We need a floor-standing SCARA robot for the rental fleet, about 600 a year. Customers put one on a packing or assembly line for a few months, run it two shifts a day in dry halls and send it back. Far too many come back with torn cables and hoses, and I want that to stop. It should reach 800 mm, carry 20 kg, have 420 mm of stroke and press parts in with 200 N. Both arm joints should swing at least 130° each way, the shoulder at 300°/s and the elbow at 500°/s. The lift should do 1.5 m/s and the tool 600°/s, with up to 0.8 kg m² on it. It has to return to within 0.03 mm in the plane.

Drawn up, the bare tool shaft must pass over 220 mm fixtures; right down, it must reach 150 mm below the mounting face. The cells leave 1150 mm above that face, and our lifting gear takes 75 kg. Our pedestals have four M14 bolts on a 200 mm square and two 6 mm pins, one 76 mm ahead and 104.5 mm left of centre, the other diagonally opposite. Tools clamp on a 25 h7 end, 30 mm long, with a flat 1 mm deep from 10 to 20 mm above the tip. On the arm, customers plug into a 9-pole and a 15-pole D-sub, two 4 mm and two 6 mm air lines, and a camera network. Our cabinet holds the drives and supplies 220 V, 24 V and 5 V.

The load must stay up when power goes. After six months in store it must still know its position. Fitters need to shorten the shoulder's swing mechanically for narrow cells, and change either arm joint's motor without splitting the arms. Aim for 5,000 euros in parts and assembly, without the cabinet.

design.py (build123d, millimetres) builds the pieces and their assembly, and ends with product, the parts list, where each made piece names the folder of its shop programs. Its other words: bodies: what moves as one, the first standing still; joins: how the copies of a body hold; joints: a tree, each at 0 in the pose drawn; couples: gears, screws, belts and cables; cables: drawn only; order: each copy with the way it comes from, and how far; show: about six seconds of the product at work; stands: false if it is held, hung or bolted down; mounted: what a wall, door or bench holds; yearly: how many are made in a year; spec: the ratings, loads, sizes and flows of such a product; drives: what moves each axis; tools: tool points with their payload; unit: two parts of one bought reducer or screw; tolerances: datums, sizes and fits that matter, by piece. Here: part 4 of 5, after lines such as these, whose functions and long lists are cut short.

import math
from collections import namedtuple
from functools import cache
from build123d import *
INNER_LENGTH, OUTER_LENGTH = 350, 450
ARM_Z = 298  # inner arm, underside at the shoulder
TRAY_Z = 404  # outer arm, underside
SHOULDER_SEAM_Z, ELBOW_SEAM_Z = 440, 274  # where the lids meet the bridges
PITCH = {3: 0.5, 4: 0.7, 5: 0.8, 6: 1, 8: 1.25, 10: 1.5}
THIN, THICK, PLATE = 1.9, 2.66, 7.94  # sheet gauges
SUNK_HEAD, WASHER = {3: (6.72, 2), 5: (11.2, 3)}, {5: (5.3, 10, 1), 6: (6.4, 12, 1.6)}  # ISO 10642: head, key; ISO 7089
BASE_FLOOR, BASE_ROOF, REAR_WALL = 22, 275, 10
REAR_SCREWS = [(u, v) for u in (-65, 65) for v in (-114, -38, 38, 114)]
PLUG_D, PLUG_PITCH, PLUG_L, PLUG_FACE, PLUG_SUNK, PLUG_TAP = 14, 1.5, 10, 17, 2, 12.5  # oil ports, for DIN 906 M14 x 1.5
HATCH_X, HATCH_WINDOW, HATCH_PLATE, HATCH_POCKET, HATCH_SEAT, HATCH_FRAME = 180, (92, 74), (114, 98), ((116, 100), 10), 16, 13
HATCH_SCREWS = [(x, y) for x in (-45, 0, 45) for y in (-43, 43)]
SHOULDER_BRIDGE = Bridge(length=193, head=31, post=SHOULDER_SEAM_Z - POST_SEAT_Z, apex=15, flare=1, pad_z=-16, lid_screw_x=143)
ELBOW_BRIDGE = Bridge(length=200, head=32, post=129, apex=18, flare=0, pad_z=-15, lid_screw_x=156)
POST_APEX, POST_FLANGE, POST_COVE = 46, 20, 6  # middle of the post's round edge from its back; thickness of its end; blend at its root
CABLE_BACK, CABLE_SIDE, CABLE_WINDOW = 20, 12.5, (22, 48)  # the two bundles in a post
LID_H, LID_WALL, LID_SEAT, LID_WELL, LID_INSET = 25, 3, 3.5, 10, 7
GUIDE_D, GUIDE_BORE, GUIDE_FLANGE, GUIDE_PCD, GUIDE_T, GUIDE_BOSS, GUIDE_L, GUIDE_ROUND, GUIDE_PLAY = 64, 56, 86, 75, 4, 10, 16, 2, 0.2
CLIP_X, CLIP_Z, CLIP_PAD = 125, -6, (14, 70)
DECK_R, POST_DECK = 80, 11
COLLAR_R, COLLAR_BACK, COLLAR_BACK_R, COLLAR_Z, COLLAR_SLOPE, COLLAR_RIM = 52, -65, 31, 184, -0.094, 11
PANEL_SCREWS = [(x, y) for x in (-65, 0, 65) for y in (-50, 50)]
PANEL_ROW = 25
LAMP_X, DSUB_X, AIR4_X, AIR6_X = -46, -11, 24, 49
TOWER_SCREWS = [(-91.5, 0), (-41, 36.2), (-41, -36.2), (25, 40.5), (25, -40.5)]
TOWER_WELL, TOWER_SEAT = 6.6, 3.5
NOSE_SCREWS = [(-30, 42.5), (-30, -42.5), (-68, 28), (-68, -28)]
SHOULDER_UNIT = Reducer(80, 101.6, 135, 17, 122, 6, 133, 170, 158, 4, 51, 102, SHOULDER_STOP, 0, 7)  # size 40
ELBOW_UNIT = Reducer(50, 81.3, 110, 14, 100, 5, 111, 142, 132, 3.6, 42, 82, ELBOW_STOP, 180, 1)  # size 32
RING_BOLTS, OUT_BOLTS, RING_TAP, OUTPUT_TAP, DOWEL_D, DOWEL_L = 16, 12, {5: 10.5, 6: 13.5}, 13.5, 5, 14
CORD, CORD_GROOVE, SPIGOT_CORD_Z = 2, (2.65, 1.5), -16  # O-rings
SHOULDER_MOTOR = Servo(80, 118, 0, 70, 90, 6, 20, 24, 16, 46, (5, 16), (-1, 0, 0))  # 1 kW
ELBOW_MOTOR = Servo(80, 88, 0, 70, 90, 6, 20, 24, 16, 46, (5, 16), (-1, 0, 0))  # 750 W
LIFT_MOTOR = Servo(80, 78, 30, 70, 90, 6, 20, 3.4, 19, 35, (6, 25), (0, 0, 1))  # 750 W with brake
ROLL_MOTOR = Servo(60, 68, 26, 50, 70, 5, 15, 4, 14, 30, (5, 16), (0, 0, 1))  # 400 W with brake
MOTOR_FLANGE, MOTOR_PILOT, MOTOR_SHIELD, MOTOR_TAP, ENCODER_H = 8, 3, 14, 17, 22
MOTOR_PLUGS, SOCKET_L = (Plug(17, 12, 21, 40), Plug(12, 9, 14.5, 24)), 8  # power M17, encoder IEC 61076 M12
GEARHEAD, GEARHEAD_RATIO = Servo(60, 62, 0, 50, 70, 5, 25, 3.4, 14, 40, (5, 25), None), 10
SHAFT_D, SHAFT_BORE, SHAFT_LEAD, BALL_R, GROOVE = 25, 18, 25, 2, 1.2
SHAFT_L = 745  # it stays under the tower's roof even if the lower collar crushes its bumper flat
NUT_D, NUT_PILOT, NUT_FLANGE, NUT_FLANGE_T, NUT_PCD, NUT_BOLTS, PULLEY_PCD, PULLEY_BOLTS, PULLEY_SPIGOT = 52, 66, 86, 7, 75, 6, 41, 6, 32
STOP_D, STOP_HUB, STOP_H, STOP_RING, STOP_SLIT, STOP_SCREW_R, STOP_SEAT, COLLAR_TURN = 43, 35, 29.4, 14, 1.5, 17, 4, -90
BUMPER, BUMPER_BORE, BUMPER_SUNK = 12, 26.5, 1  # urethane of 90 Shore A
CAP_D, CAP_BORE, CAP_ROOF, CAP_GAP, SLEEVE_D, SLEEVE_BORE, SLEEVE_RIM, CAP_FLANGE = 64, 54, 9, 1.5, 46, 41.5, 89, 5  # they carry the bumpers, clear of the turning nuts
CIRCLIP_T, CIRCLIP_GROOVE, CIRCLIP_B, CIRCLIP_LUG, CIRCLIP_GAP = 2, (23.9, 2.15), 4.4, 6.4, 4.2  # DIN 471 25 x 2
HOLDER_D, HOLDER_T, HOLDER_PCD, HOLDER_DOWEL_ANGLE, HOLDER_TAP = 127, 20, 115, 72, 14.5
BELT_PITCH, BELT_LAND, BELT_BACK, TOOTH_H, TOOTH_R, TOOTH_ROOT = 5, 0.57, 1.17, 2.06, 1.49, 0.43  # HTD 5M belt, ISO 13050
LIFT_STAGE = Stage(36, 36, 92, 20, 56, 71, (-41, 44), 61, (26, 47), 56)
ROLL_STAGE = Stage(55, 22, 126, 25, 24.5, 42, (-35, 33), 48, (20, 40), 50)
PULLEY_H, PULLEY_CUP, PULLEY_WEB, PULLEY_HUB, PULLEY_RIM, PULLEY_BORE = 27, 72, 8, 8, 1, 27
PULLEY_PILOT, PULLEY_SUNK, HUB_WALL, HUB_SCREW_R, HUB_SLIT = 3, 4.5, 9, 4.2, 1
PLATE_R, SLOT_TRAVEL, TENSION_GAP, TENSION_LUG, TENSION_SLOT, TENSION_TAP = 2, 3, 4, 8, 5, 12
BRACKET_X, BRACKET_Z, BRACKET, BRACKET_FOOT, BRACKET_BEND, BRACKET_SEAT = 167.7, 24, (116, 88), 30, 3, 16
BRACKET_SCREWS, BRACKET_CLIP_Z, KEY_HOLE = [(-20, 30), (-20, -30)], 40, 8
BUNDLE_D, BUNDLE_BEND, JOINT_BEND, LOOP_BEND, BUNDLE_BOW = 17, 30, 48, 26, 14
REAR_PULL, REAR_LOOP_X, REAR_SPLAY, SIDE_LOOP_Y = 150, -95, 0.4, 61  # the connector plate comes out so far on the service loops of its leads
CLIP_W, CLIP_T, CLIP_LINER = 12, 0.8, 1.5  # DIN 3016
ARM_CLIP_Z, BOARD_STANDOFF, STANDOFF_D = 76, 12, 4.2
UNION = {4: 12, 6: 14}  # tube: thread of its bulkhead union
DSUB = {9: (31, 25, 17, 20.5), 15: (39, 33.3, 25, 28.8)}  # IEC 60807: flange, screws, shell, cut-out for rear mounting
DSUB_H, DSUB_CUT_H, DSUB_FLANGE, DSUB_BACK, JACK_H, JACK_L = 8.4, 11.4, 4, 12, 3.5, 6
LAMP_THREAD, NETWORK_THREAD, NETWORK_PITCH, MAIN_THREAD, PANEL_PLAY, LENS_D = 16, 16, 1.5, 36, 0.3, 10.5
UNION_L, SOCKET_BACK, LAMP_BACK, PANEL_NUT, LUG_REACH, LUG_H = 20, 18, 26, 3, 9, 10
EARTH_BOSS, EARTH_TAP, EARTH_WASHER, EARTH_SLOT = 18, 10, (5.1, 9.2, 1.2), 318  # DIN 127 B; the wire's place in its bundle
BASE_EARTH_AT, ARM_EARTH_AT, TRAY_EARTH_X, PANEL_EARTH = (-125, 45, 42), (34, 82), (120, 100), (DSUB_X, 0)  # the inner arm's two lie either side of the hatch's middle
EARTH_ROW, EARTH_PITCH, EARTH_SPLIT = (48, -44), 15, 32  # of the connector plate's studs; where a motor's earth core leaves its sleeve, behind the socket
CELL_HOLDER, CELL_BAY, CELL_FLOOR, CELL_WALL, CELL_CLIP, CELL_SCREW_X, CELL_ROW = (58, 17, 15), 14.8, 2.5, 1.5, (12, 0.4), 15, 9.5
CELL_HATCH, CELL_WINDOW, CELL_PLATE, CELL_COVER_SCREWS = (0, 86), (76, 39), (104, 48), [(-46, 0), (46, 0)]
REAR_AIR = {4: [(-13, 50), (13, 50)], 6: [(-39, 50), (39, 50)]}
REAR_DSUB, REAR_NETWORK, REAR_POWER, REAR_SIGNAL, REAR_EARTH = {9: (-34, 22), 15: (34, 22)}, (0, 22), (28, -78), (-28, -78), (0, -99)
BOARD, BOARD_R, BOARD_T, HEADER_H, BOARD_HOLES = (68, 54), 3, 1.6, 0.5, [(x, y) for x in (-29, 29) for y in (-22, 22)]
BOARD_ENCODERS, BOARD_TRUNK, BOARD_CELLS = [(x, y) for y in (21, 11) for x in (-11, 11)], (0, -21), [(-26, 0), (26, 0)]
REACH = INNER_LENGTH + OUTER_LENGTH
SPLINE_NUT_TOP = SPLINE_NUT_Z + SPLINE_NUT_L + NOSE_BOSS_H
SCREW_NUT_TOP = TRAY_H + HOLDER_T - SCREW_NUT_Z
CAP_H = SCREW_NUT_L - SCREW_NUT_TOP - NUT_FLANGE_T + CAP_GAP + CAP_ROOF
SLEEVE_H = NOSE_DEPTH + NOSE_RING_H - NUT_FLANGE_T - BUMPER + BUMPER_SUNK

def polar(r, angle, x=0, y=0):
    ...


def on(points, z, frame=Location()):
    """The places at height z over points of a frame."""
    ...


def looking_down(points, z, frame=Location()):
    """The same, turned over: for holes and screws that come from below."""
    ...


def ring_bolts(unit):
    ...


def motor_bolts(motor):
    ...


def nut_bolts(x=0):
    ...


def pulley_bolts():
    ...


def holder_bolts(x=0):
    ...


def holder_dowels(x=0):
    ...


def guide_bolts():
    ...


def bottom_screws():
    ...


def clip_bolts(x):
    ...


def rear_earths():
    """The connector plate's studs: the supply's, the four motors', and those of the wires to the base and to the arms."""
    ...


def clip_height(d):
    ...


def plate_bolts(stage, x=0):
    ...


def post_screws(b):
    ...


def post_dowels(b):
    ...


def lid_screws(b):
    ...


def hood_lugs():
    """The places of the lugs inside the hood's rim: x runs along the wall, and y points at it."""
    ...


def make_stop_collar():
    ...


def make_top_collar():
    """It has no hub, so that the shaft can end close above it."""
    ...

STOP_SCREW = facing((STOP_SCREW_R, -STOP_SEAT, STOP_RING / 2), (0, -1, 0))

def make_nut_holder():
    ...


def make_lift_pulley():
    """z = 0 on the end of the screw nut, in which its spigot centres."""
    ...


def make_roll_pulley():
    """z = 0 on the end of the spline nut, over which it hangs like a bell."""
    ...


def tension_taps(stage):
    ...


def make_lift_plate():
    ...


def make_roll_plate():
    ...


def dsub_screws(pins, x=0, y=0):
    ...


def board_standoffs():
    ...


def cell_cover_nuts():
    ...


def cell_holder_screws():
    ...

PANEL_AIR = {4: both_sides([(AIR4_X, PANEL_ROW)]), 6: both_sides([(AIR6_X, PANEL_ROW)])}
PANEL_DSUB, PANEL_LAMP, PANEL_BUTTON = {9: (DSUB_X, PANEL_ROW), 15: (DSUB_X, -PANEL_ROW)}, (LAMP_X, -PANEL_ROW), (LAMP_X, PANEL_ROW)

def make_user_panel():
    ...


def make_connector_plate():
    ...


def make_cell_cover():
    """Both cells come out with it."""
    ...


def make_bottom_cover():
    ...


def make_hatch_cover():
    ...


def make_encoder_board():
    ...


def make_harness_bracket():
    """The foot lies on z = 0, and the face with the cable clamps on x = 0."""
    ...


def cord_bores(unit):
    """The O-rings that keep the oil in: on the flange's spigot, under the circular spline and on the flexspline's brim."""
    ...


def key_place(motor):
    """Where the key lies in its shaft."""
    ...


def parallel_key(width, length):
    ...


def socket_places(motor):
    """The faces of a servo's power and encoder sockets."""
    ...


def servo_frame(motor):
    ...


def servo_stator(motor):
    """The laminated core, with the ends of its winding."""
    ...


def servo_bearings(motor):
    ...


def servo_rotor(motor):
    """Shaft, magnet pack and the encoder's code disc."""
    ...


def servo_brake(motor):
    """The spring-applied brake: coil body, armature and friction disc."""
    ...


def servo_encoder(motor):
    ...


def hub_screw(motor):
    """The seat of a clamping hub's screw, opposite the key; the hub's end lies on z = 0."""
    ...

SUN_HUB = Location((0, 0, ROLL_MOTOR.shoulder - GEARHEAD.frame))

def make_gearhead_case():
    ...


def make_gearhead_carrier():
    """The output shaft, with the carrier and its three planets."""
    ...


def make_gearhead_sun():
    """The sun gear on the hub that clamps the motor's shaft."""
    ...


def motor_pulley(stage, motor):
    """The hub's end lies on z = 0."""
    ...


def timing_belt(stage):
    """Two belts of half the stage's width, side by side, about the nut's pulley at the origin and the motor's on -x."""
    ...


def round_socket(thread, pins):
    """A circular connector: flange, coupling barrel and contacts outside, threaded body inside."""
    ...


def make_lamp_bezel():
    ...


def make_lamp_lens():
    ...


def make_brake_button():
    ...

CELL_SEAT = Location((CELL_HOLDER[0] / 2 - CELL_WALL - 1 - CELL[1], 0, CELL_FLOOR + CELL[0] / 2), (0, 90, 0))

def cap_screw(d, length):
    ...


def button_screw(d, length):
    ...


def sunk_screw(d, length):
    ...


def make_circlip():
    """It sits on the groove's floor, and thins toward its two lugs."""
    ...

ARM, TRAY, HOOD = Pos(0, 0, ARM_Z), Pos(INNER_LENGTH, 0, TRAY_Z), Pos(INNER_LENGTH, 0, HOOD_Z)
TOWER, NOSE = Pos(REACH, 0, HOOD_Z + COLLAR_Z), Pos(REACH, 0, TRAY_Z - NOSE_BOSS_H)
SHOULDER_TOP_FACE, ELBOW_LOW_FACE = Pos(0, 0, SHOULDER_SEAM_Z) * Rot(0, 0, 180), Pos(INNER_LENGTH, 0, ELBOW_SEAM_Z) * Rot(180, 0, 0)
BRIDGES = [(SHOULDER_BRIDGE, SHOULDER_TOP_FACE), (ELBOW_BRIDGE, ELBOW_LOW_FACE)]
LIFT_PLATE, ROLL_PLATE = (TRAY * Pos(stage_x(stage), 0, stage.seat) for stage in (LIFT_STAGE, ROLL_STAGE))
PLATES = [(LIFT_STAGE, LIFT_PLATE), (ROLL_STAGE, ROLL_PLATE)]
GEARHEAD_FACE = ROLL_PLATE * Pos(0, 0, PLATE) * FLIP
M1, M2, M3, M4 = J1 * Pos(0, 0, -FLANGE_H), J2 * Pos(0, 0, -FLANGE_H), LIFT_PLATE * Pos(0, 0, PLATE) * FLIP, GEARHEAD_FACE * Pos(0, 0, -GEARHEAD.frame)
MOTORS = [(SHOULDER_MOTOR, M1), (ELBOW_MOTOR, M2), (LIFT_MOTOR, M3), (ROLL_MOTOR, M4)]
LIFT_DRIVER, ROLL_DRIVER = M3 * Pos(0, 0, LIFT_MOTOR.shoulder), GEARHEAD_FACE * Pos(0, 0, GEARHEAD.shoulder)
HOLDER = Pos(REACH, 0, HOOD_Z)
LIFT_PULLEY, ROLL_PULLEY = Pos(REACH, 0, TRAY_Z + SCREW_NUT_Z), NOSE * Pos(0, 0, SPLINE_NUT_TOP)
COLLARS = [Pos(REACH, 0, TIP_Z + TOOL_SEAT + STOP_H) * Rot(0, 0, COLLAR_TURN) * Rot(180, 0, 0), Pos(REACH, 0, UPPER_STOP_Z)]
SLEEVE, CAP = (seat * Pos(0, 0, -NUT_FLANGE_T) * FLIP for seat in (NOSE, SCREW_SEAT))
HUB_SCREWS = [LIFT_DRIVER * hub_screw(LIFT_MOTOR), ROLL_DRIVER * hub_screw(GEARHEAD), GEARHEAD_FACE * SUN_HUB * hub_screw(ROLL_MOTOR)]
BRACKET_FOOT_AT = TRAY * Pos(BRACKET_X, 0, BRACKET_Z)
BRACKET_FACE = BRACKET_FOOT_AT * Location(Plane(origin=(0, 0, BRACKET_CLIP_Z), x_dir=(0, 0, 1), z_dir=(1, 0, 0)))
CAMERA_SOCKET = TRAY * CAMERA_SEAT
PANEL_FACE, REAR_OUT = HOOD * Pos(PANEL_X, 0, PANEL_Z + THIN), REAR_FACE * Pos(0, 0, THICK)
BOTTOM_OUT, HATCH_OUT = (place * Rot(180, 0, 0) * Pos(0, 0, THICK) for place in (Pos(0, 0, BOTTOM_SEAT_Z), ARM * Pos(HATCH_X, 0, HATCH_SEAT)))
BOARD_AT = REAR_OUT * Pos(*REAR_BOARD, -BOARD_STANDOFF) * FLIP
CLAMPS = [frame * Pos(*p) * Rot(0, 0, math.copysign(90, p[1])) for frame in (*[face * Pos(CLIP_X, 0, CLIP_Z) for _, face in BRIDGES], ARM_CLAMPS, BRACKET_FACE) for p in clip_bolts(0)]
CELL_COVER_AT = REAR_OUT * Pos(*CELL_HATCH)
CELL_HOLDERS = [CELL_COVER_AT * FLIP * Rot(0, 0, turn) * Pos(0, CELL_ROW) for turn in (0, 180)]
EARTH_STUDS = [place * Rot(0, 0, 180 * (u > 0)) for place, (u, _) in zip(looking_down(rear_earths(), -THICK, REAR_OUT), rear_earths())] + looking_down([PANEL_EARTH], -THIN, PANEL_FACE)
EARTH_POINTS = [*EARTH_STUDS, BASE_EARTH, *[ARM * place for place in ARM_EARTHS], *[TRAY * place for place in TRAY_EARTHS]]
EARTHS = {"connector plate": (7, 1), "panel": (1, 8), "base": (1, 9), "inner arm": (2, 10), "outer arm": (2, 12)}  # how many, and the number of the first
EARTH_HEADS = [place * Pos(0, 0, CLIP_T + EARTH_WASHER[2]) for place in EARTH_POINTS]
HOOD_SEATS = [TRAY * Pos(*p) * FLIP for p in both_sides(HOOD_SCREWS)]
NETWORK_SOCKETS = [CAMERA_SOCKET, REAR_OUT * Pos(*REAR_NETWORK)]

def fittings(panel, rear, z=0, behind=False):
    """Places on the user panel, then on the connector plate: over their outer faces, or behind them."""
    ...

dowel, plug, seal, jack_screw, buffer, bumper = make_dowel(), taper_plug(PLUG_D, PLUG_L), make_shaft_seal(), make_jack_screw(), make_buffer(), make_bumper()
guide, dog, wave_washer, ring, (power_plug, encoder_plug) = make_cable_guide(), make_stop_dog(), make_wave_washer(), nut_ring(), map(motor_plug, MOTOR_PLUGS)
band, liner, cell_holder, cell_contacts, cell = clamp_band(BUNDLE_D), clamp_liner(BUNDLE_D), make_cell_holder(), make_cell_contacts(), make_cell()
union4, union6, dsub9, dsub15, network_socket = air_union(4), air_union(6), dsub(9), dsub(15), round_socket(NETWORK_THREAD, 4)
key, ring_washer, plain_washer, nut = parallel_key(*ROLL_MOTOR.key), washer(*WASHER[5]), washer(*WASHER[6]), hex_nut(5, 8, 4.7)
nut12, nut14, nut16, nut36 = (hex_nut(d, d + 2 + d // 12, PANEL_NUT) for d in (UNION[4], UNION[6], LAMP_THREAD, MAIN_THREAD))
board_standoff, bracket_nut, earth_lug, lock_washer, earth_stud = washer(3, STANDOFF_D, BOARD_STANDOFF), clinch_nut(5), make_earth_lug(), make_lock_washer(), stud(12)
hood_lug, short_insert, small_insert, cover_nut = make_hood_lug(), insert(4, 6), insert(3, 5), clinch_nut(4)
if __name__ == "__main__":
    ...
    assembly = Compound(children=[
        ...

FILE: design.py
        *[place * sunk_screw(5, 25) for place in on(nut_bolts(), CAP_FLANGE, SLEEVE)],  # Spline ring screw
        *[place * cap_screw(5, 25) for place in on(nut_bolts(), CAP_FLANGE, CAP)],  # Nut ring screw
        HOLDER * make_nut_holder(),  # Nut holder-1
        *[place * dowel for place in on(holder_dowels(), -DOWEL_L / 2, HOLDER)],  # Holder dowel
        *[place * cap_screw(5, 30) for place in on(holder_bolts(), HOLDER_T, HOLDER)],  # Holder screw
        COLLARS[0] * make_stop_collar(),  # Stop collar-1
        COLLARS[1] * make_top_collar(),  # Top collar-1
        *[place * STOP_SCREW * cap_screw(4, 12) for place in COLLARS],  # Collar screw
        COLLARS[1] * Pos(0, 0, STOP_RING) * make_circlip(),  # Circlip-1
        *[frame * Pos(0, 0, height - BUMPER_SUNK) * bumper for frame, height in ((CAP, CAP_H), (SLEEVE, SLEEVE_H))],  # Bumper
        LIFT_PULLEY * make_lift_pulley(),  # Lift pulley-1
        *[place * cap_screw(4, 30) for place in looking_down(pulley_bolts(), PULLEY_SUNK - PULLEY_H, LIFT_PULLEY)],  # Lift pulley screw
        Pos(REACH, 0, TRAY_Z + LIFT_STAGE.z) * timing_belt(LIFT_STAGE),  # Lift belt-1
        LIFT_DRIVER * motor_pulley(LIFT_STAGE, LIFT_MOTOR),  # Lift motor pulley-1
        LIFT_PLATE * make_lift_plate(),  # Lift motor plate-1
        M3 * servo_frame(LIFT_MOTOR),  # Lift motor frame-1
        M3 * servo_stator(LIFT_MOTOR),  # Lift motor stator-1
        M3 * servo_rotor(LIFT_MOTOR),  # Lift motor rotor-1
        M3 * servo_bearings(LIFT_MOTOR),  # Lift motor bearings-1
        M3 * servo_brake(LIFT_MOTOR),  # Lift brake-1
        M3 * servo_encoder(LIFT_MOTOR),  # Lift encoder-1
        M3 * key_place(LIFT_MOTOR) * parallel_key(*LIFT_MOTOR.key),  # Lift key-1
        *[place * cap_screw(6, 16) for place in looking_down(motor_bolts(LIFT_MOTOR), -MOTOR_FLANGE, M3)],  # Lift motor screw
        ROLL_PULLEY * make_roll_pulley(),  # Roll pulley-1
        *[place * cap_screw(4, 12) for place in on(pulley_bolts(), PULLEY_WEB - PULLEY_SUNK, ROLL_PULLEY)],  # Roll pulley screw
        Pos(REACH, 0, TRAY_Z + ROLL_STAGE.z) * timing_belt(ROLL_STAGE),  # Roll belt-1
        ROLL_DRIVER * motor_pulley(ROLL_STAGE, GEARHEAD),  # Roll pinion-1
        ROLL_PLATE * make_roll_plate(),  # Roll motor plate-1
        GEARHEAD_FACE * make_gearhead_case(),  # Gearhead case-1
        GEARHEAD_FACE * make_gearhead_carrier(),  # Gearhead carrier-1
        GEARHEAD_FACE * make_gearhead_sun(),  # Gearhead sun-1
        GEARHEAD_FACE * key_place(GEARHEAD) * parallel_key(*GEARHEAD.key),  # Gearhead key-1
        *[place * sunk_screw(5, 16) for place in looking_down(motor_bolts(GEARHEAD), 0, ROLL_PLATE)],  # Gearhead screw
        M4 * servo_frame(ROLL_MOTOR),  # Roll motor frame-1
        M4 * servo_stator(ROLL_MOTOR),  # Roll motor stator-1
        M4 * servo_rotor(ROLL_MOTOR),  # Roll motor rotor-1
        M4 * servo_bearings(ROLL_MOTOR),  # Roll motor bearings-1
        M4 * servo_brake(ROLL_MOTOR),  # Roll brake-1
        M4 * servo_encoder(ROLL_MOTOR),  # Roll encoder-1
        *[place * cap_screw(5, 16) for place in looking_down(motor_bolts(ROLL_MOTOR), -MOTOR_FLANGE, M4)],  # Roll motor screw
        *[place * cap_screw(4, 12) for place in HUB_SCREWS],  # Hub screw
        *[place * plain_washer for stage, plate in PLATES for place in on(plate_bolts(stage), PLATE, plate)],  # Plate washer
        *[place * cap_screw(6, 20) for stage, plate in PLATES for place in on(plate_bolts(stage), PLATE + WASHER[6][2], plate)],  # Plate screw
        *[plate * place * Pos(0, 0, TENSION_GAP + TENSION_LUG) * cap_screw(4, 20) for stage, plate in PLATES for place in tension_taps(stage)],  # Tension screw
        *[face * socket_places(motor)[0] * power_plug for motor, face in MOTORS],  # Power plug
        *[face * socket_places(motor)[1] * encoder_plug for motor, face in MOTORS],  # Encoder plug
        *[place * dowel for b, face in BRIDGES for place in on(post_dowels(b), -b.post - DOWEL_L / 2, face)],  # Post dowel
        *[place * cap_screw(6, 30) for place in on(post_screws(SHOULDER_BRIDGE), POST_FLANGE - SHOULDER_BRIDGE.post, SHOULDER_TOP_FACE)],  # Shoulder post screw
        *[place * cap_screw(6, 25) for place in on(post_screws(ELBOW_BRIDGE), POST_DECK, TRAY)],  # Elbow post screw
        *[face * Pos(0, 0, GUIDE_BOSS - b.head) * guide for b, face in BRIDGES],  # Cable guide
        *[place * cap_screw(4, 12) for b, face in BRIDGES for place in on(guide_bolts(), GUIDE_BOSS + GUIDE_T - b.head, face)],  # Guide screw
        *[place * cap_screw(4, 10) for b, face in BRIDGES for place in on(lid_screws(b), LID_SEAT, face)],  # Lid screw
        *[place * band for place in CLAMPS],  # Harness clamp
        *[place * liner for place in CLAMPS],  # Harness clamp liner
        *[place * Pos(0, 0, 2 * CLIP_T) * cap_screw(5, 10) for place in CLAMPS],  # Clamp screw
        BRACKET_FOOT_AT * make_harness_bracket(),  # Harness bracket-1
        *[place * bracket_nut for place in looking_down(clip_bolts(0), -THICK, BRACKET_FACE)],  # Clinch nut
        *[place * cap_screw(5, 12) for place in on(BRACKET_SCREWS, THICK, BRACKET_FOOT_AT)],  # Bracket screw
        HATCH_OUT * Pos(0, 0, -THICK) * make_hatch_cover(),  # Hatch cover-1
        *[place * button_screw(4, 8) for place in on(HATCH_SCREWS, 0, HATCH_OUT)],  # Hatch screw
        BOTTOM_OUT * Pos(0, 0, -THICK) * make_bottom_cover(),  # Bottom cover-1
        REAR_OUT * Pos(0, 0, -THICK) * make_connector_plate(),  # Connector plate-1
        *[place * button_screw(4, 8) for place in on(bottom_screws(), 0, BOTTOM_OUT) + on(REAR_SCREWS, 0, REAR_OUT)],  # Cover screw
        REAR_OUT * Pos(*REAR_POWER) * round_socket(MAIN_THREAD, 17),  # Power socket-1
        REAR_OUT * Pos(*REAR_SIGNAL) * round_socket(MAIN_THREAD, 19),  # Signal socket-1
        *[place * nut36 for place in on([REAR_POWER, REAR_SIGNAL], -THICK - PANEL_NUT, REAR_OUT)],  # Socket nut
        *[place * network_socket for place in NETWORK_SOCKETS],  # Network socket
        NETWORK_SOCKETS[1] * Pos(0, 0, -THICK - PANEL_NUT) * nut16,  # Network socket nut-1
        *[place * board_standoff for place in looking_down(board_standoffs(), 0, REAR_OUT)],  # Board standoff
        BOARD_AT * make_encoder_board(),  # Encoder board-1
        *[place * cap_screw(3, 8) for place in on(BOARD_HOLES, BOARD_T, BOARD_AT)],  # Board screw
        CELL_COVER_AT * make_cell_cover(),  # Cell cover-1
        *[place * cover_nut for place in looking_down(cell_cover_nuts(), -THICK, REAR_OUT)],  # Cell cover nut
        *[place * button_screw(4, 8) for place in on(CELL_COVER_SCREWS, THICK, CELL_COVER_AT)],  # Cell cover screw
        *[place * cell_holder for place in CELL_HOLDERS],  # Cell holder
        *[place * cell_contacts for place in CELL_HOLDERS],  # Cell contacts
        *[place * sunk_screw(3, 5) for place in looking_down(cell_holder_screws(), -CELL_FLOOR, CELL_COVER_AT)],  # Cell holder screw
        *[place * CELL_SEAT * cell for place in CELL_HOLDERS],  # Cell
        *[place * earth_stud for place in looking_down(rear_earths(), 0, REAR_OUT) + looking_down([PANEL_EARTH], 0, PANEL_FACE)],  # Earth stud
        *[place * earth_lug for place in EARTH_POINTS],  # Earth lug
        *[place * Pos(0, 0, CLIP_T) * lock_washer for place in EARTH_POINTS],  # Earth washer
        *[place * nut for place in EARTH_HEADS[:len(EARTH_STUDS)]],  # Earth nut
        *[place * cap_screw(5, 10) for place in EARTH_HEADS[len(EARTH_STUDS):]],  # Earth screw
        PANEL_FACE * Pos(0, 0, -THIN) * make_user_panel(),  # User panel-1
        *[place * union4 for place in fittings(PANEL_AIR[4], REAR_AIR[4])],  # Small air union
        *[place * nut12 for place in fittings(PANEL_AIR[4], REAR_AIR[4], -PANEL_NUT, True)],  # Small union nut
        *[place * union6 for place in fittings(PANEL_AIR[6], REAR_AIR[6])],  # Large air union
        *[place * nut14 for place in fittings(PANEL_AIR[6], REAR_AIR[6], -PANEL_NUT, True)],  # Large union nut
        *[place * dsub9 for place in fittings([PANEL_DSUB[9]], [REAR_DSUB[9]], 0, True)],  # Small D-sub

        *[place * dsub15 for place in fittings([PANEL_DSUB[15]], [REAR_DSUB[15]], 0, True)],  # Large D-sub
        *[place * jack_screw for place in fittings(*[[p for pins in DSUB for p in dsub_screws(pins, *at[pins])] for at in (PANEL_DSUB, REAR_DSUB)])],  # Jack screw
        PANEL_FACE * Pos(*PANEL_LAMP) * make_lamp_bezel(),  # Lamp-1
        PANEL_FACE * Pos(*PANEL_LAMP) * make_lamp_lens(),  # Lamp lens-1
        PANEL_FACE * Pos(*PANEL_BUTTON) * make_brake_button(),  # Brake button-1
        *[place * nut16 for place in on([PANEL_LAMP, PANEL_BUTTON], -THIN - PANEL_NUT, PANEL_FACE)],  # Panel nut
        *[place * short_insert for place in on(PANEL_SCREWS, -THIN, PANEL_FACE)],  # Panel insert
        *[place * button_screw(4, 8) for place in on(PANEL_SCREWS, 0, PANEL_FACE)],  # Panel screw
        *[HOOD * place * hood_lug for place in hood_lugs()],  # Hood lug
        *[place * cap_screw(5, 60) for place in HOOD_SEATS[:4]],  # Rear hood screw
        *[place * cap_screw(5, 50) for place in HOOD_SEATS[4:6]],  # Middle hood screw
        *[place * cap_screw(5, 40) for place in HOOD_SEATS[6:]],  # Front hood screw
        *[TOWER * Pos(x, y, COLLAR_SLOPE * x - 0.2) * small_insert for x, y in TOWER_SCREWS],  # Tower insert
        *[TOWER * Pos(x, y, COLLAR_SLOPE * x + TOWER_SEAT) * cap_screw(3, 8) for x, y in TOWER_SCREWS],  # Tower screw
        *[place * cap_screw(4, 10) for place in looking_down(NOSE_SCREWS, -3, NOSE)],  # Nose screw
    ])


# ================================================================ the harness
def stretch(body, place, back=0, way=1):
    """A cable's point on the axis of a fitting, so far behind it, running along that axis or against it."""
    return [body, rounded((place * Pos(0, 0, -back)).position), rounded(Plane(place).z_dir * way)]


def rounded(vector):
    return [round(v, 2) + 0.0 for v in vector]


# The middle of both bundles: link, x, z, heading, and how far they bow apart. Each bundle fills its clamps.
# They twist between the clamps, over all the length that the bridges give, and the bows in the inner arm give the length that this takes.
# So that they bear it, each lead is made up of loose, greased, fine-stranded ETFE cores or pairs in a thin sleeve, not of sheathed cable.
POST_X, RISER_X = CABLE_BACK - SHOULDER_BRIDGE.length, INNER_LENGTH + ELBOW_BRIDGE.length - CABLE_BACK
OVER_Z, UNDER_Z = SHOULDER_SEAM_Z + CLIP_Z + clip_height(BUNDLE_D), ELBOW_SEAM_Z - CLIP_Z - clip_height(BUNDLE_D)
HUB_Z, HATCH_Z, BRACKET_TOP = OVER_Z - 2 * JOINT_BEND, ARM_Z + ARM_CLIP_Z - clip_height(BUNDLE_D), TRAY_Z + BRACKET_Z + BRACKET[1]
# The service loop behind the connector plate; the two bundles spread apart in it, and leave a hand's way to the shoulder's dog
REAR_WAY = [("base", REAR_LOOP_X, BASE_ROOF - 2 * BUNDLE_BEND, 90, 0), *[("base", x, BASE_ROOF - BUNDLE_BEND, 180, 0) for x in (REAR_LOOP_X - BUNDLE_BEND, POST_X + BUNDLE_BEND)]]
SHOULDER_WAY = [("base", POST_X, BASE_ROOF, 90, 0), ("base", POST_X, OVER_Z - BUNDLE_BEND, 90, 0), ("base", POST_X + BUNDLE_BEND, OVER_Z, 0, 0), ("base", -JOINT_BEND, OVER_Z, 0, 0), ("base", 0, OVER_Z - JOINT_BEND, -90, 0),
                ("inner arm", JOINT_BEND, HUB_Z, 0, 0), ("inner arm", (JOINT_BEND + HATCH_X - CLIP_W) / 2, (HUB_Z + HATCH_Z) / 2, 10, BUNDLE_BOW)]
HATCH_WAY = [("inner arm", HATCH_X + side * CLIP_W, HATCH_Z, 0, 0) for side in (-1, 1)]
ELBOW_WAY = [("inner arm", (HATCH_X + CLIP_W + INNER_LENGTH - JOINT_BEND) / 2, HATCH_Z, 0, BUNDLE_BOW), ("inner arm", INNER_LENGTH - JOINT_BEND, UNDER_Z + 2 * JOINT_BEND, 0, 0),
             ("outer arm", INNER_LENGTH, UNDER_Z + JOINT_BEND, -90, 0), ("outer arm", INNER_LENGTH + JOINT_BEND, UNDER_Z, 0, 0), ("outer arm", RISER_X - BUNDLE_BEND, UNDER_Z, 0, 0),
             ("outer arm", RISER_X, UNDER_Z + BUNDLE_BEND, 90, 0), ("outer arm", RISER_X, BRACKET_FACE.position.Z + CLIP_W, 90, 0)]
# The user lines' service loop: the panel lifts 100 mm with all of them on it, and passes edgewise through the hood's window
PANEL_WAY = [("outer arm", RISER_X - k * LOOP_BEND, BRACKET_TOP + rise * LOOP_BEND, heading, 0) for k, (rise, heading) in enumerate([(0, 90), (1, 180), (0, 270), (-1, 180), (0, 90)])]
UPWARD, FORWARD, BACKWARD, DOWNWARD, LEFT, RIGHT = [0, 0, 1], [1, 0, 0], [-1, 0, 0], [0, 0, -1], [0, 1, 0], [0, -1, 0]


def in_bundle(way, side, d, slot, splay=0):
    """The points of a line in the bundle on that side: against the clamps' liners at the angle slot, or in the middle. splay: how the bundle leans outward from the shoulder's post."""
    out, across = (0, 0) if slot is None else polar((BUNDLE_D - d) / 2, slot)
    return [[body, rounded((x + out * up, side * (CABLE_SIDE + bow + across + splay * (x - POST_X)), z - out * on_x)), rounded(Vector(on_x, side * splay * on_x, up).normalized())]
            for body, x, z, a, bow in way for on_x, up in [polar(1, a)]]


def beside(point, offset, heading):
    return [point[0], rounded(Vector(point[1]) + Vector(offset)), heading]


def line(d, finish, side, slot, start, swing, end):
    """One of the fourteen lines: along the points of its start, upward after swing if it starts low, round the service loop, through both joints in its slot of a bundle, and on to its end."""
    bundle = in_bundle(REAR_WAY, side, d, slot, REAR_SPLAY) + in_bundle(SHOULDER_WAY + HATCH_WAY + ELBOW_WAY, side, d, slot)
    rise = [beside(start[-1], (swing, 0, min(swing, BUNDLE_BEND)), UPWARD)] if swing else []
    return {"d": d, "finish": finish, "through": [*start, *rise, *bundle, *end(bundle[-1][1], in_bundle(PANEL_WAY, side, d, slot))]}


def side_loop(d, finish, start, side, back, top, end):
    """The service loop of a lead to the shoulder's motor: an arch by the wall on that side, whose first leg stands at x = back."""
    y, (_, _, low), (_, _, z) = side * SIDE_LOOP_Y, start[-1][1], end[1]
    arch = [(0, low + 1.5 * LOOP_BEND, UPWARD), (0, top - LOOP_BEND, UPWARD), (1, top, FORWARD), (2, top - LOOP_BEND, DOWNWARD), (2, z + LOOP_BEND, DOWNWARD)]
    return {"d": d, "finish": finish, "through": [*start, *[["base", [back + k * LOOP_BEND, y, high], heading] for k, high, heading in arch], end]}


def from_rear(point, back, u=0, v=0):
    return stretch("base", REAR_OUT * Pos(point[0] + u, point[1] + v), back, -1)


def from_power_socket(k):
    """The start of a motor's lead, as far as where its earth core leaves the sleeve."""
    return [from_rear(REAR_POWER, SOCKET_BACK + run, *POWER_LEADS[k]) for run in (0, EARTH_SPLIT)]


def from_board(point):
    return stretch("base", BOARD_AT * Pos(*point, BOARD_T + HEADER_H))


def motor_lead(k, socket, body="outer arm"):
    motor, face = MOTORS[k]
    return stretch(body, face * socket_places(motor)[socket], -MOTOR_PLUGS[socket].length, -1)


def to_motor(k, socket):
    def end(last, _):
        plug = motor_lead(k, socket)
        (x, y, z), way = plug[1], plug[2]
        if x < RISER_X:
            return [["outer arm", [last[0], last[1], z - BUNDLE_BEND], UPWARD], ["outer arm", [last[0] - BUNDLE_BEND, last[1], z], way], plug]
        return [["outer arm", [last[0] + 4, 0.75 * y, z - LOOP_BEND - 2], rounded(Vector(1, math.copysign(1.5, y), 0.7).normalized())], ["outer arm", [x - LOOP_BEND + 4, y, z - LOOP_BEND + 4], FORWARD], plug]
    return end


def to_panel(point, back):
    return lambda _, service_loop: [*service_loop, stretch("outer arm", PANEL_FACE * Pos(*point), back)]


def to_camera_socket(last, _):
    socket = stretch("outer arm", CAMERA_SOCKET, SOCKET_BACK)
    x, y, _ = socket[1]
    return [["outer arm", [last[0] + 18, y - 10, BRACKET_TOP], rounded(Vector(1, 1, 0).normalized())], ["outer arm", [x, y, last[2]], DOWNWARD], socket]


def turned_back(point):
    return [point[0], point[1], [-v + 0.0 for v in point[2]]]


def loop(d, finish, start, end, depth):
    """A short lead between two fittings that face the same way."""
    a, b, way = Vector(start[1]), Vector(end[1]), Vector(start[2])
    across = b - a - way * (b - a).dot(way)
    return {"d": d, "finish": finish, "through": [start, [start[0], rounded((a + b) / 2 + way * (depth + abs((b - a).dot(way)) / 2)), rounded(across.normalized())], turned_back(end)]}


def cell_lead(k):
    """Long enough for the cover to be held clear of the plate."""
    start = stretch("base", CELL_HOLDERS[k] * Pos((CELL_HOLDER[0] - CELL_WALL) / 2, 0, CELL_HOLDER[2]))
    return loop(2, "red plastic", start, from_board(BOARD_CELLS[1 - k]), REAR_PULL / 2)


def earth_wires():
    """From the power socket to the connector plate; from there to the four motors, to the base and to the inner arm; and on to outer arm and user panel.
    A motor's earth core runs inside the sleeve of its lead, and takes no room of its own in the bundle."""
    lugs = {link: [stretch(body, point * Pos(LUG_REACH, 0, LUG_H)) for point in EARTH_POINTS[first - 1:first - 1 + count]]
            for (link, (count, first)), body in zip(EARTHS.items(), ("base", "outer arm", "base", "inner arm", "outer arm"))}
    (supply, *motors, to_base, to_arms), (base,), (panel,), arm, tray = (lugs[link] for link in ("connector plate", "base", "panel", "inner arm", "outer arm"))
    shoulder = in_bundle(REAR_WAY, -1, 3, EARTH_SLOT, REAR_SPLAY) + in_bundle(SHOULDER_WAY[:-1], -1, 3, EARTH_SLOT)
    elbow, r = in_bundle(ELBOW_WAY + PANEL_WAY[:3], -1, 3, EARTH_SLOT), BUNDLE_BEND / 2
    step = (to_base[1][2] - base[1][2]) / 4
    hairpin = [(7, 0, FORWARD), (8, -1, DOWNWARD), (7, -2, BACKWARD), (3, -2, BACKWARD), (2, -3, DOWNWARD)]
    spare = [(0, 0, 0, UPWARD), (1, 0, 1, FORWARD), (2, 0.1, 0, DOWNWARD), (1, 0.2, -1, BACKWARD), (0, 0.3, 0, UPWARD)]
    ways = [*[[lug, beside(lug, (r + 4 * k - 3, 0, -r - 4 * k), DOWNWARD), *lead["through"][1:]] for k, (lug, lead) in enumerate(zip(motors, MOTOR_LEADS))],
            [to_base, *[beside(to_base, (u * step, 0, w * step), heading) for u, w, heading in hairpin], turned_back(base)],
            [to_arms, beside(to_arms, (4 * r, -2 * r, 2 * r), rounded(Vector(0, -1, 1).normalized())), *shoulder, beside(arm[0], (-r, 0, -r), FORWARD), turned_back(arm[0])],
            [arm[1], beside(arm[1], (r, -r, -r), FORWARD), *elbow, turned_back(tray[0])],
            [tray[1], *[beside(tray[1], (u * r, v * r, 9 * r + w * r), heading) for u, v, w, heading in spare], turned_back(panel)]]
    first = loop(3, EARTH, from_rear(REAR_POWER, SOCKET_BACK, -5, -7), supply, 16)
    return [first, *[{**first, "through": way} for way in ways]]


POWER, SIGNAL, AIR, EARTH = "orange rubber", "green rubber", "blue plastic", "yellow plastic"
POWER_LEADS = [(4, -7), (0, 8), (7, 1), (-7, 1)]  # on the socket's back
MOTOR_LEADS = [side_loop(6, POWER, from_power_socket(0), -1, -124, 200, motor_lead(0, 0, "base")),
               *[line(6, POWER, -1, slot, from_power_socket(k), swing, to_motor(k, 0)) for k, slot, swing in ((1, 136, 34), (2, 68, 42), (3, 0, 42))]]
CABLES = [
    *MOTOR_LEADS,
    *[line(5, SIGNAL, 1, slot, [from_board(BOARD_ENCODERS[header])], 0, to_motor(k, 1)) for k, slot, header in ((1, 237, 0), (2, 114, 1), (3, 0, 3))],
    *[line(6, AIR, side, slot, [from_rear(REAR_AIR[6][side < 0], UNION_L)], 0, to_panel((AIR6_X, side * PANEL_ROW), UNION_L)) for side, slot in ((1, 175), (-1, 236))],
    *[line(4, AIR, -1, slot, [from_rear(REAR_AIR[4][side < 0], UNION_L)], 0, to_panel((AIR4_X, side * PANEL_ROW), UNION_L)) for side, slot in ((1, 287), (-1, None))],
    *[line(d, "grey rubber", 1, slot, [from_rear(REAR_DSUB[pins], THICK + DSUB_BACK)], 0, to_panel(PANEL_DSUB[pins], THIN + DSUB_BACK)) for pins, d, slot in ((9, 5, None), (15, 6, 299))],
    line(5.5, "violet rubber", 1, 57, [from_rear(REAR_NETWORK, SOCKET_BACK)], 0, to_camera_socket),
    line(4, "black rubber", -1, 186, [from_rear(REAR_SIGNAL, SOCKET_BACK, 7, 0)], 74, to_panel(PANEL_LAMP, LAMP_BACK)),
    loop(3, "black rubber", stretch("outer arm", PANEL_FACE * Pos(PANEL_LAMP[0] - 4, PANEL_LAMP[1]), LAMP_BACK, -1), stretch("outer arm", PANEL_FACE * Pos(*PANEL_BUTTON), LAMP_BACK, -1), 22),
    side_loop(5, SIGNAL, [from_board(BOARD_ENCODERS[2])], 1, -132, 210, motor_lead(0, 1, "base")),
    loop(7, SIGNAL, from_rear(REAR_SIGNAL, SOCKET_BACK, -3, -5), from_board(BOARD_TRUNK), 30),
    *earth_wires(), cell_lead(0), cell_lead(1),
]


# ================================================================ the product
def n(name, count=1, first=1):
    return [f"{name}-{k}" for k in range(first, first + count)]


def each(*names):
    return [f"{name}-1" for name in names]


def thread(male, d, start, end, pitch=None):
    return {"male": male, "d": d, "pitch": pitch or PITCH[d], "from": rounded(start), "to": rounded(end)}


def taps(d, points, z0, z1):
    return [thread(False, d, (x, y, z0), (x, y, z1)) for x, y in points]


def barrel(place, male, d, length, pitch=1):
    return [thread(male, d, place.position, (place * Pos(0, 0, length)).position, pitch)]


def hub_thread(motor, hub=Location()):
    seat = hub * hub_screw(motor)
    return barrel(seat * Pos(0, 0, -STOP_SEAT - HUB_SLIT / 2), False, 4, -10, PITCH[4])


def made(folder, material, finish, **more):
    return {"folder": folder, "material": material, "finish": finish, **more}


def part_of(name, finish, material, grams, threads=(), **more):
    return {"bought": name, "finish": finish, "material": material, "grams": grams, **({"threads": list(threads)} if threads else {}), **more}


def reducer_pieces(joint, unit, size, ratings, grams):
    name = f"strain wave reducer unit, hat type, size {size}, {unit.ratio} to 1, {ratings}"
    threads = {"inner ring": taps(unit.bolt, ring_bolts(unit), unit.ring_h, unit.ring_h + RING_TAP[unit.bolt])}
    return {f"{joint} {part}": part_of(name, "blackened steel" if part == "output ring" else "bright steel", "alloy steel", g, threads.get(part, ())) for part, g in zip((*UNIT_PARTS, "wave generator"), grams)}


def servo_pieces(joint, motor, rating, grams):
    name = f"AC servo motor {motor.square} mm, 220 V, {rating}, keyed shaft {motor.shaft} x {motor.reach}, with 23-bit multi-turn encoder"
    power, encoder = (barrel(place, True, plug.thread, SOCKET_L) for place, plug in zip(socket_places(motor), MOTOR_PLUGS))
    end = taps(5, [(0, 0)], motor.reach, motor.reach - 14) if not motor.brake else ()
    parts = [("motor frame", "black paint", "aluminium", power), ("motor stator", "copper", "electrical steel and copper", ()), ("motor rotor", "bright steel", "steel C45", end),
             ("motor bearings", "bright steel", "bearing steel", ()), ("encoder", "dark grey plastic", "PBT-GF30", encoder), ("brake", "blackened steel", "steel", ())]
    return {f"{joint} {part}": part_of(name, finish, material, g, threads) for (part, finish, material, threads), g in zip(parts, grams)}


def pulley_piece(stage, motor, grams):
    name = f"timing pulley HTD 5M, {stage.motor_teeth} teeth, {stage.width} mm belt, bore {motor.shaft}, keyway, with slit clamping hub"
    return part_of(name, "aluminium", "aluminium 6061", grams, hub_thread(motor))


def fitting_pieces(name, nut_name, bought, d, length, grams, pitch=1):
    return {name: part_of(bought, "nickel", "brass, nickel-plated", grams, barrel(Location(), True, d, -length, pitch)),
            nut_name: part_of(f"panel nut M{d}x{pitch}, {PANEL_NUT} thick", "nickel", "brass, nickel-plated", round(d / 5, 1), barrel(Location(), False, d, PANEL_NUT, pitch))}


UNIT_PARTS = ("circular spline", "inner ring", "crossed rollers", "output ring", "flexspline")
CAST, MOULDED, WROUGHT, SHEET, WHITE = "aluminium A356", "PC-ABS", "aluminium 6061-T6", "steel DC01", "#f4f4f2"
SCREW_SPLINE = f"rotary ball screw spline {SHAFT_D} x {SHAFT_LEAD}, hollow, C5, {SHAFT_L} long, screw nut for 4320 rpm"
PLANETARY = f"planetary gearbox {GEARHEAD.square} mm, {GEARHEAD_RATIO} to 1, 3 arcmin, 25 N m, with clamping input hub"
AA_HOLDER = "battery holder 1 x AA, {} x {} x {}, with two-core lead and plug".format(*CELL_HOLDER)
STANDARD = {
    "Shoulder ring screw": "ISO4762 M6x50", "Shoulder output screw": "ISO4762 M6x50", "Shoulder flange screw": "ISO4762 M6x30",
    "Elbow ring screw": "ISO4762 M5x45", "Elbow ring washer": "ISO7089 M5", "Elbow output screw": "ISO4762 M5x40", "Elbow flange screw": "ISO4762 M5x30",
    "Dog screw": "ISO4762 M5x20", "Wave generator screw": "ISO4762 M5x16", "Joint motor screw": "ISO4762 M6x20", "Spline ring screw": "ISO10642 M5x25",
    "Nut ring screw": "ISO4762 M5x25", "Holder screw": "ISO4762 M5x30", "Collar screw": "ISO4762 M4x12", "Lift pulley screw": "ISO4762 M4x30", "Roll pulley screw": "ISO4762 M4x12",
    "Lift motor screw": "ISO4762 M6x16", "Roll motor screw": "ISO4762 M5x16", "Gearhead screw": "ISO10642 M5x16", "Hub screw": "ISO4762 M4x12",
    "Plate washer": "ISO7089 M6", "Plate screw": "ISO4762 M6x20", "Tension screw": "ISO4762 M4x20",
    "Shoulder post screw": "ISO4762 M6x30", "Elbow post screw": "ISO4762 M6x25", "Guide screw": "ISO4762 M4x12", "Lid screw": "ISO4762 M4x10", "Nose screw": "ISO4762 M4x10",
    "Clamp screw": "ISO4762 M5x10", "Bracket screw": "ISO4762 M5x12", "Hatch screw": "ISO7380 M4x8", "Cover screw": "ISO7380 M4x8", "Panel screw": "ISO7380 M4x8", "Board screw": "ISO4762 M3x8",
    "Rear hood screw": "ISO4762 M5x60", "Middle hood screw": "ISO4762 M5x50", "Front hood screw": "ISO4762 M5x40", "Tower screw": "ISO4762 M3x8",
    "Panel insert": "INSERT M4x6", "Tower insert": "INSERT M3x5", "Clinch nut": "CLINCH M5",
    "Cell cover nut": "CLINCH M4", "Cell cover screw": "ISO7380 M4x8", "Cell holder screw": "ISO10642 M3x5",
    "Earth stud": "STUD M5x12", "Earth screw": "ISO4762 M5x10", "Earth nut": "ISO4032 M5",
    "Board standoff": f"STANDOFF M3x{BOARD_STANDOFF}",
    **{name: f"ISO2338 {DOWEL_D}x{DOWEL_L}" for name in ("Output dowel", "Holder dowel", "Post dowel")},
    **{f"{joint} {face} O-ring": f"ORING {bore}x{CORD}" for joint, unit in (("Shoulder", SHOULDER_UNIT), ("Elbow", ELBOW_UNIT)) for face, bore in cord_bores(unit).items()},
}
PIECES = {
    "Base": made("base", "cast iron", f"{WHITE} paint"),
    "Inner arm": made("inner_arm", CAST, f"{WHITE} paint"),
    "Outer arm": made("tray", CAST, f"{WHITE} paint"),
    "Shoulder bridge": made("shoulder_bridge", CAST, f"{WHITE} paint"),
    "Elbow bridge": made("elbow_bridge", CAST, f"{WHITE} paint"),
    "Shoulder lid": made("shoulder_lid", MOULDED, f"{WHITE} plastic"),
    "Elbow lid": made("elbow_lid", MOULDED, f"{WHITE} plastic"),
    "Hood": made("hood", MOULDED, f"{WHITE} plastic"),
    "Tower": made("tower", MOULDED, f"{WHITE} plastic"),
    "Nose cover": made("nose_cover", MOULDED, f"{WHITE} plastic"),
    "Shoulder motor flange": made("shoulder_flange", WROUGHT, "aluminium"),
    "Elbow motor flange": made("elbow_flange", WROUGHT, "aluminium"),
    "Nut holder": made("nut_holder", WROUGHT, "aluminium"),
    "Lift pulley": made("lift_pulley", WROUGHT, "aluminium"),
    "Roll pulley": made("roll_pulley", WROUGHT, "aluminium"),
    "Lift motor plate": made("lift_plate", "mild steel S235", "zinc steel"),
    "Roll motor plate": made("roll_plate", "mild steel S235", "zinc steel"),
    "Stop collar": made("stop_collar", "steel C45", "nickel"),
    "Top collar": made("top_collar", "steel C45", "nickel"),
    "Wave generator washer": made("wave_washer", "mild steel S235", "bright steel"),
    "Cable guide": made("cable_guide", "acetal (POM)", "black plastic"),
    "Shoulder stop": made("shoulder_stop", "alloy steel 42CrMo4", "blackened steel"),
    "Elbow stop": made("elbow_stop", "alloy steel 42CrMo4", "blackened steel"),
    "Stop dog": made("stop_dog", "mild steel S235", "blackened steel"),
    "Hood lug": made("hood_lug", WROUGHT, "aluminium"),
    "Stop buffer": made("stop_buffer", "TPU", "yellow plastic"),
    "Stop cap": made("stop_cap", WROUGHT, "aluminium"),
    "Stop sleeve": made("stop_sleeve", WROUGHT, "aluminium"),
    "Bumper": made("bumper", "TPU", "#e9e8e2 plastic"),
    "Harness bracket": made("harness_bracket", SHEET, "zinc steel"),
    "Connector plate": made("connector_plate", SHEET, f"{WHITE} paint"),
    "Cell cover": made("cell_cover", SHEET, f"{WHITE} paint"),
    "Bottom cover": made("bottom_cover", SHEET, "zinc steel"),
    "Hatch cover": made("hatch_cover", SHEET, f"{WHITE} paint"),
    "User panel": made("user_panel", SHEET, f"{WHITE} paint"),
    "Encoder board": made("encoder_board", "FR4", "green plastic"),
    **{name: {"bought": size} for name, size in STANDARD.items()},
    **reducer_pieces("Shoulder", SHOULDER_UNIT, 40, "206 N m, 5600 rpm in oil, with crossed roller bearing for 849 N m", (740, 1060, 130, 1810, 400, 560)),
    **reducer_pieces("Elbow", ELBOW_UNIT, 32, "76 N m, 7000 rpm in oil, with crossed roller bearing for 580 N m", (420, 640, 110, 1020, 250, 370)),
    **servo_pieces("Shoulder", SHOULDER_MOTOR, "1 kW, 3.18 N m, peak speed 4627 rpm, 20 mm seal journal", (820, 1300, 840, 140, 100)),
    **servo_pieces("Elbow", ELBOW_MOTOR, "750 W, 2.39 N m, peak speed 5042 rpm, 20 mm seal journal", (680, 820, 560, 140, 100)),
    **servo_pieces("Lift", LIFT_MOTOR, "750 W, 2.39 N m, peak speed 4320 rpm, spring brake 24 V 3.2 N m", (750, 750, 560, 140, 100, 600)),
    **servo_pieces("Roll", ROLL_MOTOR, "400 W, 1.27 N m, spring brake 24 V 1.5 N m", (400, 420, 330, 70, 70, 270)),
    "Gearhead case": part_of(PLANETARY, "aluminium", "aluminium and steel", 560, taps(5, motor_bolts(GEARHEAD), 0, -12) + taps(5, motor_bolts(GEARHEAD), -GEARHEAD.frame, 12 - GEARHEAD.frame)),
    "Gearhead carrier": part_of(PLANETARY, "bright steel", "alloy steel", 240),
    "Gearhead sun": part_of(PLANETARY, "bright steel", "alloy steel", 100, hub_thread(ROLL_MOTOR, SUN_HUB)),
    "Shaft": part_of(SCREW_SPLINE, "bright steel", "hardened shaft steel", 1295),
    "Spline nut": part_of(SCREW_SPLINE, "bright steel", "bearing steel", 750, taps(4, pulley_bolts(), SPLINE_NUT_TOP, SPLINE_NUT_TOP - 10)),
    "Screw nut": part_of(SCREW_SPLINE, "bright steel", "bearing steel", 660, taps(4, pulley_bolts(), SCREW_NUT_TOP, SCREW_NUT_TOP - 10)),
    "Spline nut ring": part_of(SCREW_SPLINE, "bright steel", "bearing steel", 310),
    "Screw nut ring": part_of(SCREW_SPLINE, "bright steel", "bearing steel", 310),
    "Lift motor pulley": pulley_piece(LIFT_STAGE, LIFT_MOTOR, 150),
    "Roll pinion": pulley_piece(ROLL_STAGE, GEARHEAD, 62),
    **{f"{joint} belt": part_of(f"timing belts HTD 5M, matched pair cut from one sleeve, polyurethane with steel cords, each {stage.width / 2:g} wide, endless, {stage.belt_teeth * BELT_PITCH} long, {stage.belt_teeth} teeth", "black rubber", "TPU", grams, flexible=True)
       for joint, stage, grams in (("Lift", LIFT_STAGE, 37), ("Roll", ROLL_STAGE, 63))},
    **{name: part_of(f"parallel key DIN6885 A {w} x {w} x {length}, steel C45", "bright steel", "steel C45", grams)
       for name, (w, length), grams in (("Motor key", ROLL_MOTOR.key, 2.9), ("Lift key", LIFT_MOTOR.key, 6.7), ("Gearhead key", GEARHEAD.key, 4.7))},
    "Shaft seal": part_of("rotary shaft seal 20 x 35 x 7, pressure type TCV, 3 bar, fkm", "black rubber", "rubber", 10),
    "Oil plug": part_of(f"taper screw plug DIN 906 M{PLUG_D}x{PLUG_PITCH}, steel, hexagon socket 7", "zinc steel", "mild steel S235", 9.5, [thread(True, PLUG_D, (0, 0, -0.5), (0, 0, -PLUG_L), PLUG_PITCH)]),
    "Circlip": part_of(f"shaft circlip DIN 471 {SHAFT_D} x {CIRCLIP_T}, heavy type, groove {CIRCLIP_GROOVE[0]} x {CIRCLIP_GROOVE[1]}", "blackened steel", "spring steel", 4.6),
    **{name: part_of(f"rubber-lined cable clamp DIN 3016, {BUNDLE_D} x {CLIP_W}, M5", finish, material, grams, flexible=material == "rubber")
       for name, finish, material, grams in (("Harness clamp", "zinc steel", "zinc steel", 6.5), ("Harness clamp liner", "black rubber", "rubber", 1.8))},
    **{name: part_of(bought, "nickel", "brass, nickel-plated", grams, barrel(Pos(0, 0, 0.5), False, plug.thread, SOCKET_L - 0.5)) for plug, (name, bought, grams) in
       zip(MOTOR_PLUGS, [("Power plug", "servo cable plug M17, 3 poles and earth, 630 V 20 A, and 2 brake poles", 45), ("Encoder plug", "cable plug M12, A-coded, 8 poles, shielded", 16)])},
    **fitting_pieces("Power socket", "Socket nut", "circular power connector M36, 16 poles and earth, 630 V 16 A", MAIN_THREAD, SOCKET_BACK - 1, 110, 1.5),
    **fitting_pieces("Signal socket", "Socket nut", "circular signal connector M36, 19 poles, 60 V 3 A", MAIN_THREAD, SOCKET_BACK - 1, 95, 1.5),
    **fitting_pieces("Network socket", "Network socket nut", "panel socket M12, D-coded, Ethernet", NETWORK_THREAD, SOCKET_BACK - 1, 22, NETWORK_PITCH),
    **fitting_pieces("Small air union", "Small union nut", "push-in bulkhead union for 4 mm tube, 10 bar", UNION[4], UNION_L - 4, 12),
    **fitting_pieces("Large air union", "Large union nut", "push-in bulkhead union for 6 mm tube, 10 bar", UNION[6], UNION_L - 4, 17),
    **fitting_pieces("Lamp", "Panel nut", "panel indicator lamp 16 mm, LED, 24 V DC, amber", LAMP_THREAD, LAMP_BACK - 2, 22),
    **fitting_pieces("Brake button", "Panel nut", "panel push button 16 mm, momentary, raised, 24 V 3 A", LAMP_THREAD, 15, 16),
    "Lamp lens": part_of("panel indicator lamp 16 mm, LED, 24 V DC, amber", "#f0e0b8 plastic", "PC", 0.4),
    **{name: part_of(f"D-sub socket, {pins} poles, with threaded inserts", "nickel", "steel and PBT", grams, taps(3, dsub_screws(pins), 0, -DSUB_FLANGE)) for name, pins, grams in (("Small D-sub", 9, 8), ("Large D-sub", 15, 11))},
    "Jack screw": part_of("D-sub jack screw M3 x 6", "nickel", "brass, nickel-plated", 1, [thread(True, 3, (0, 0, 0), (0, 0, -JACK_L))]),
    "Earth lug": part_of("angled ring terminal M5 for 1.5 mm2, tinned", "tin", "copper", 1.2),
    "Earth washer": part_of("spring lock washer M5, DIN 127 B, 5.1 x 9.2 x 1.2", "zinc steel", "spring steel", 0.4),
    "Cell": part_of("lithium primary cell AA, 3.6 V 2.6 Ah", "violet plastic", "steel", 19),
    "Cell holder": part_of(AA_HOLDER, "black plastic", "PP", 4),
    "Cell contacts": part_of(AA_HOLDER, "nickel", "spring steel, nickel plated", 0.8, flexible=True),
}


def put(copies, way=None, travel=60):
    return {"put": copies, **({"from": way, "travel": travel} if way else {})}


def group(name, *steps):
    return {"group": name, "steps": list(steps)}


def servo(joint):
    return [f"{name}-1" for name in PIECES if name in [f"{joint} {part}" for part in ("motor frame", "motor stator", "motor rotor", "motor bearings", "encoder", "brake")]]


def joint_groups(joint, k, out, key_side):
    """Motor, flange and wave generator are built on the bench, and so is the rest of the reducer; out is the way from the motor to the output.
    The key goes in once the bare, oiled shaft is through the seal."""
    back = [-v for v in out]
    return [group(f"{joint} motor", put(servo(joint))),
            group(f"{joint} dog", put(n("Stop dog", 1, k)), put(n("Stop buffer", 2, 2 * k - 1), back, 20)),
            group(f"{joint} drive", put(each(f"{joint} motor flange")), put(each(f"{joint} flange O-ring"), out), put(n("Shaft seal", 1, k), out), put([f"@{joint} motor"], back, 80), put(n("Joint motor screw", 4, 4 * k - 3), back, 150),
                  put(n("Motor key", 1, k), key_side, 20), put(each(f"{joint} wave generator"), out), put(n("Wave generator washer", 1, k), out), put(n("Wave generator screw", 1, k), out)),
            group(f"{joint} unit", put(each(*[f"{joint} {part}" for part in UNIT_PARTS])), put(n("Output dowel", 1, k), out), put(each(f"{joint} output O-ring"), out), put(each(f"{joint} seat O-ring"), back))]


def on_inner_arm(joint, k, side):
    return [put([f"@{joint} unit"], side), put(each(f"{joint} stop"), side), put(n(f"{joint} output screw", OUT_BOLTS), side, 80), put([f"@{joint} dog"], side), put(n("Dog screw", 1, k), side)]


def bolted_in(joint, side, travel):
    """From the motor's side of the deck."""
    return [put(n(f"{joint} ring screw", RING_BOLTS), side, travel), put([f"@{joint} drive"], side, travel), put(n(f"{joint} flange screw", 4), side, travel)]


def hub_tightened(k, travel=60):
    return put(n("Hub screw", 1, k), side_way(HUB_SCREWS[k - 1]), travel)


def earthing(link):
    """The lugs, the washers and the nuts or screws of the earth points on one piece."""
    count, first = EARTHS[link]
    heads = n("Earth nut", count, first) if first <= len(EARTH_STUDS) else n("Earth screw", count, first - len(EARTH_STUDS))
    return [n("Earth lug", count, first), n("Earth washer", count, first), heads]


def earthed(link, travel=60):
    return [put(copies, side_way(EARTH_POINTS[EARTHS[link][1] - 1]), travel) for copies in earthing(link)]


def clamps(first, way, travel=60):
    return [put([f"Harness clamp-{k}", f"Harness clamp liner-{k}"], way, travel) for k in (first, first + 1)] + [put(n("Clamp screw", 2, first), way, travel)]


def clamp_pair(first):
    return n("Harness clamp", 2, first) + n("Harness clamp liner", 2, first) + n("Clamp screw", 2, first)


def through_plate(k, out):
    """The air unions and D-subs of the user panel (0) or the connector plate (1)."""
    back = [-v for v in out]
    return [put(n("Small air union", 2, 2 * k + 1) + n("Large air union", 2, 2 * k + 1), out), put(n("Small union nut", 2, 2 * k + 1) + n("Large union nut", 2, 2 * k + 1), back),
            put(n("Small D-sub", 1, k + 1) + n("Large D-sub", 1, k + 1), back), put(n("Jack screw", 4, 4 * k + 1), out)]


def side_way(place):
    return rounded(Plane(place).z_dir)

# The screws of drives, stops, pulleys and collars go in with threadlocker.
# The shoulder takes 130 cm3 of oil, by measure, and the elbow is filled to its plug; the air above the oil takes up its swelling.
# The lift's plate stands forward in its slots while the screw nut's pulley comes down into the belts; its screws are tightened once the belts are tensioned.
# The nuts stand on transfer tubes, which the shaft pushes out as it comes up through the spline nut and is run into the screw nut.
# The screws of both nuts' rings and of the holder are tightened once the shaft runs freely through its stroke.
# The connector plate is wired while it stands back on its service loops, and these fold into the base as it goes in.
ORDER = [
    *joint_groups("Shoulder", 1, UPWARD, FORWARD), *joint_groups("Elbow", 2, DOWNWARD, BACKWARD),
    group("inner arm", put(each("Inner arm")), *on_inner_arm("Shoulder", 1, DOWNWARD), *on_inner_arm("Elbow", 2, UPWARD), put(n("Oil plug", 2, 2), RIGHT),
          put(n("Oil plug", 1, 5), UPWARD, 110), put(n("Oil plug", 1, 6), DOWNWARD, 110)),
    group("lift drive", put(servo("Lift")), put(each("Lift key"), BACKWARD, 20), put(each("Lift motor pulley"), DOWNWARD), hub_tightened(1),
          put(each("Lift motor plate"), DOWNWARD), put(n("Lift motor screw", 4), UPWARD, 150)),
    group("roll motor", put(servo("Roll")), put(n("Motor key", 1, 3), BACKWARD, 20)),
    group("roll drive", put(each("Gearhead case", "Gearhead carrier", "Gearhead sun")), put(each("Gearhead key"), BACKWARD, 20), put(each("Roll pinion"), DOWNWARD), hub_tightened(2),
          put(each("Roll motor plate"), DOWNWARD), put(n("Gearhead screw", 4), DOWNWARD), put(["@roll motor"], UPWARD), put(n("Roll motor screw", 4), UPWARD, 130), hub_tightened(3)),
    group("screw nut", put(each("Nut holder")), put(each("Screw nut ring", "Screw nut"), UPWARD), put(each("Stop cap"), UPWARD), put(n("Nut ring screw", NUT_BOLTS), UPWARD), put(n("Bumper"), UPWARD),
          put(each("Lift pulley"), DOWNWARD), put(n("Lift pulley screw", PULLEY_BOLTS), DOWNWARD)),
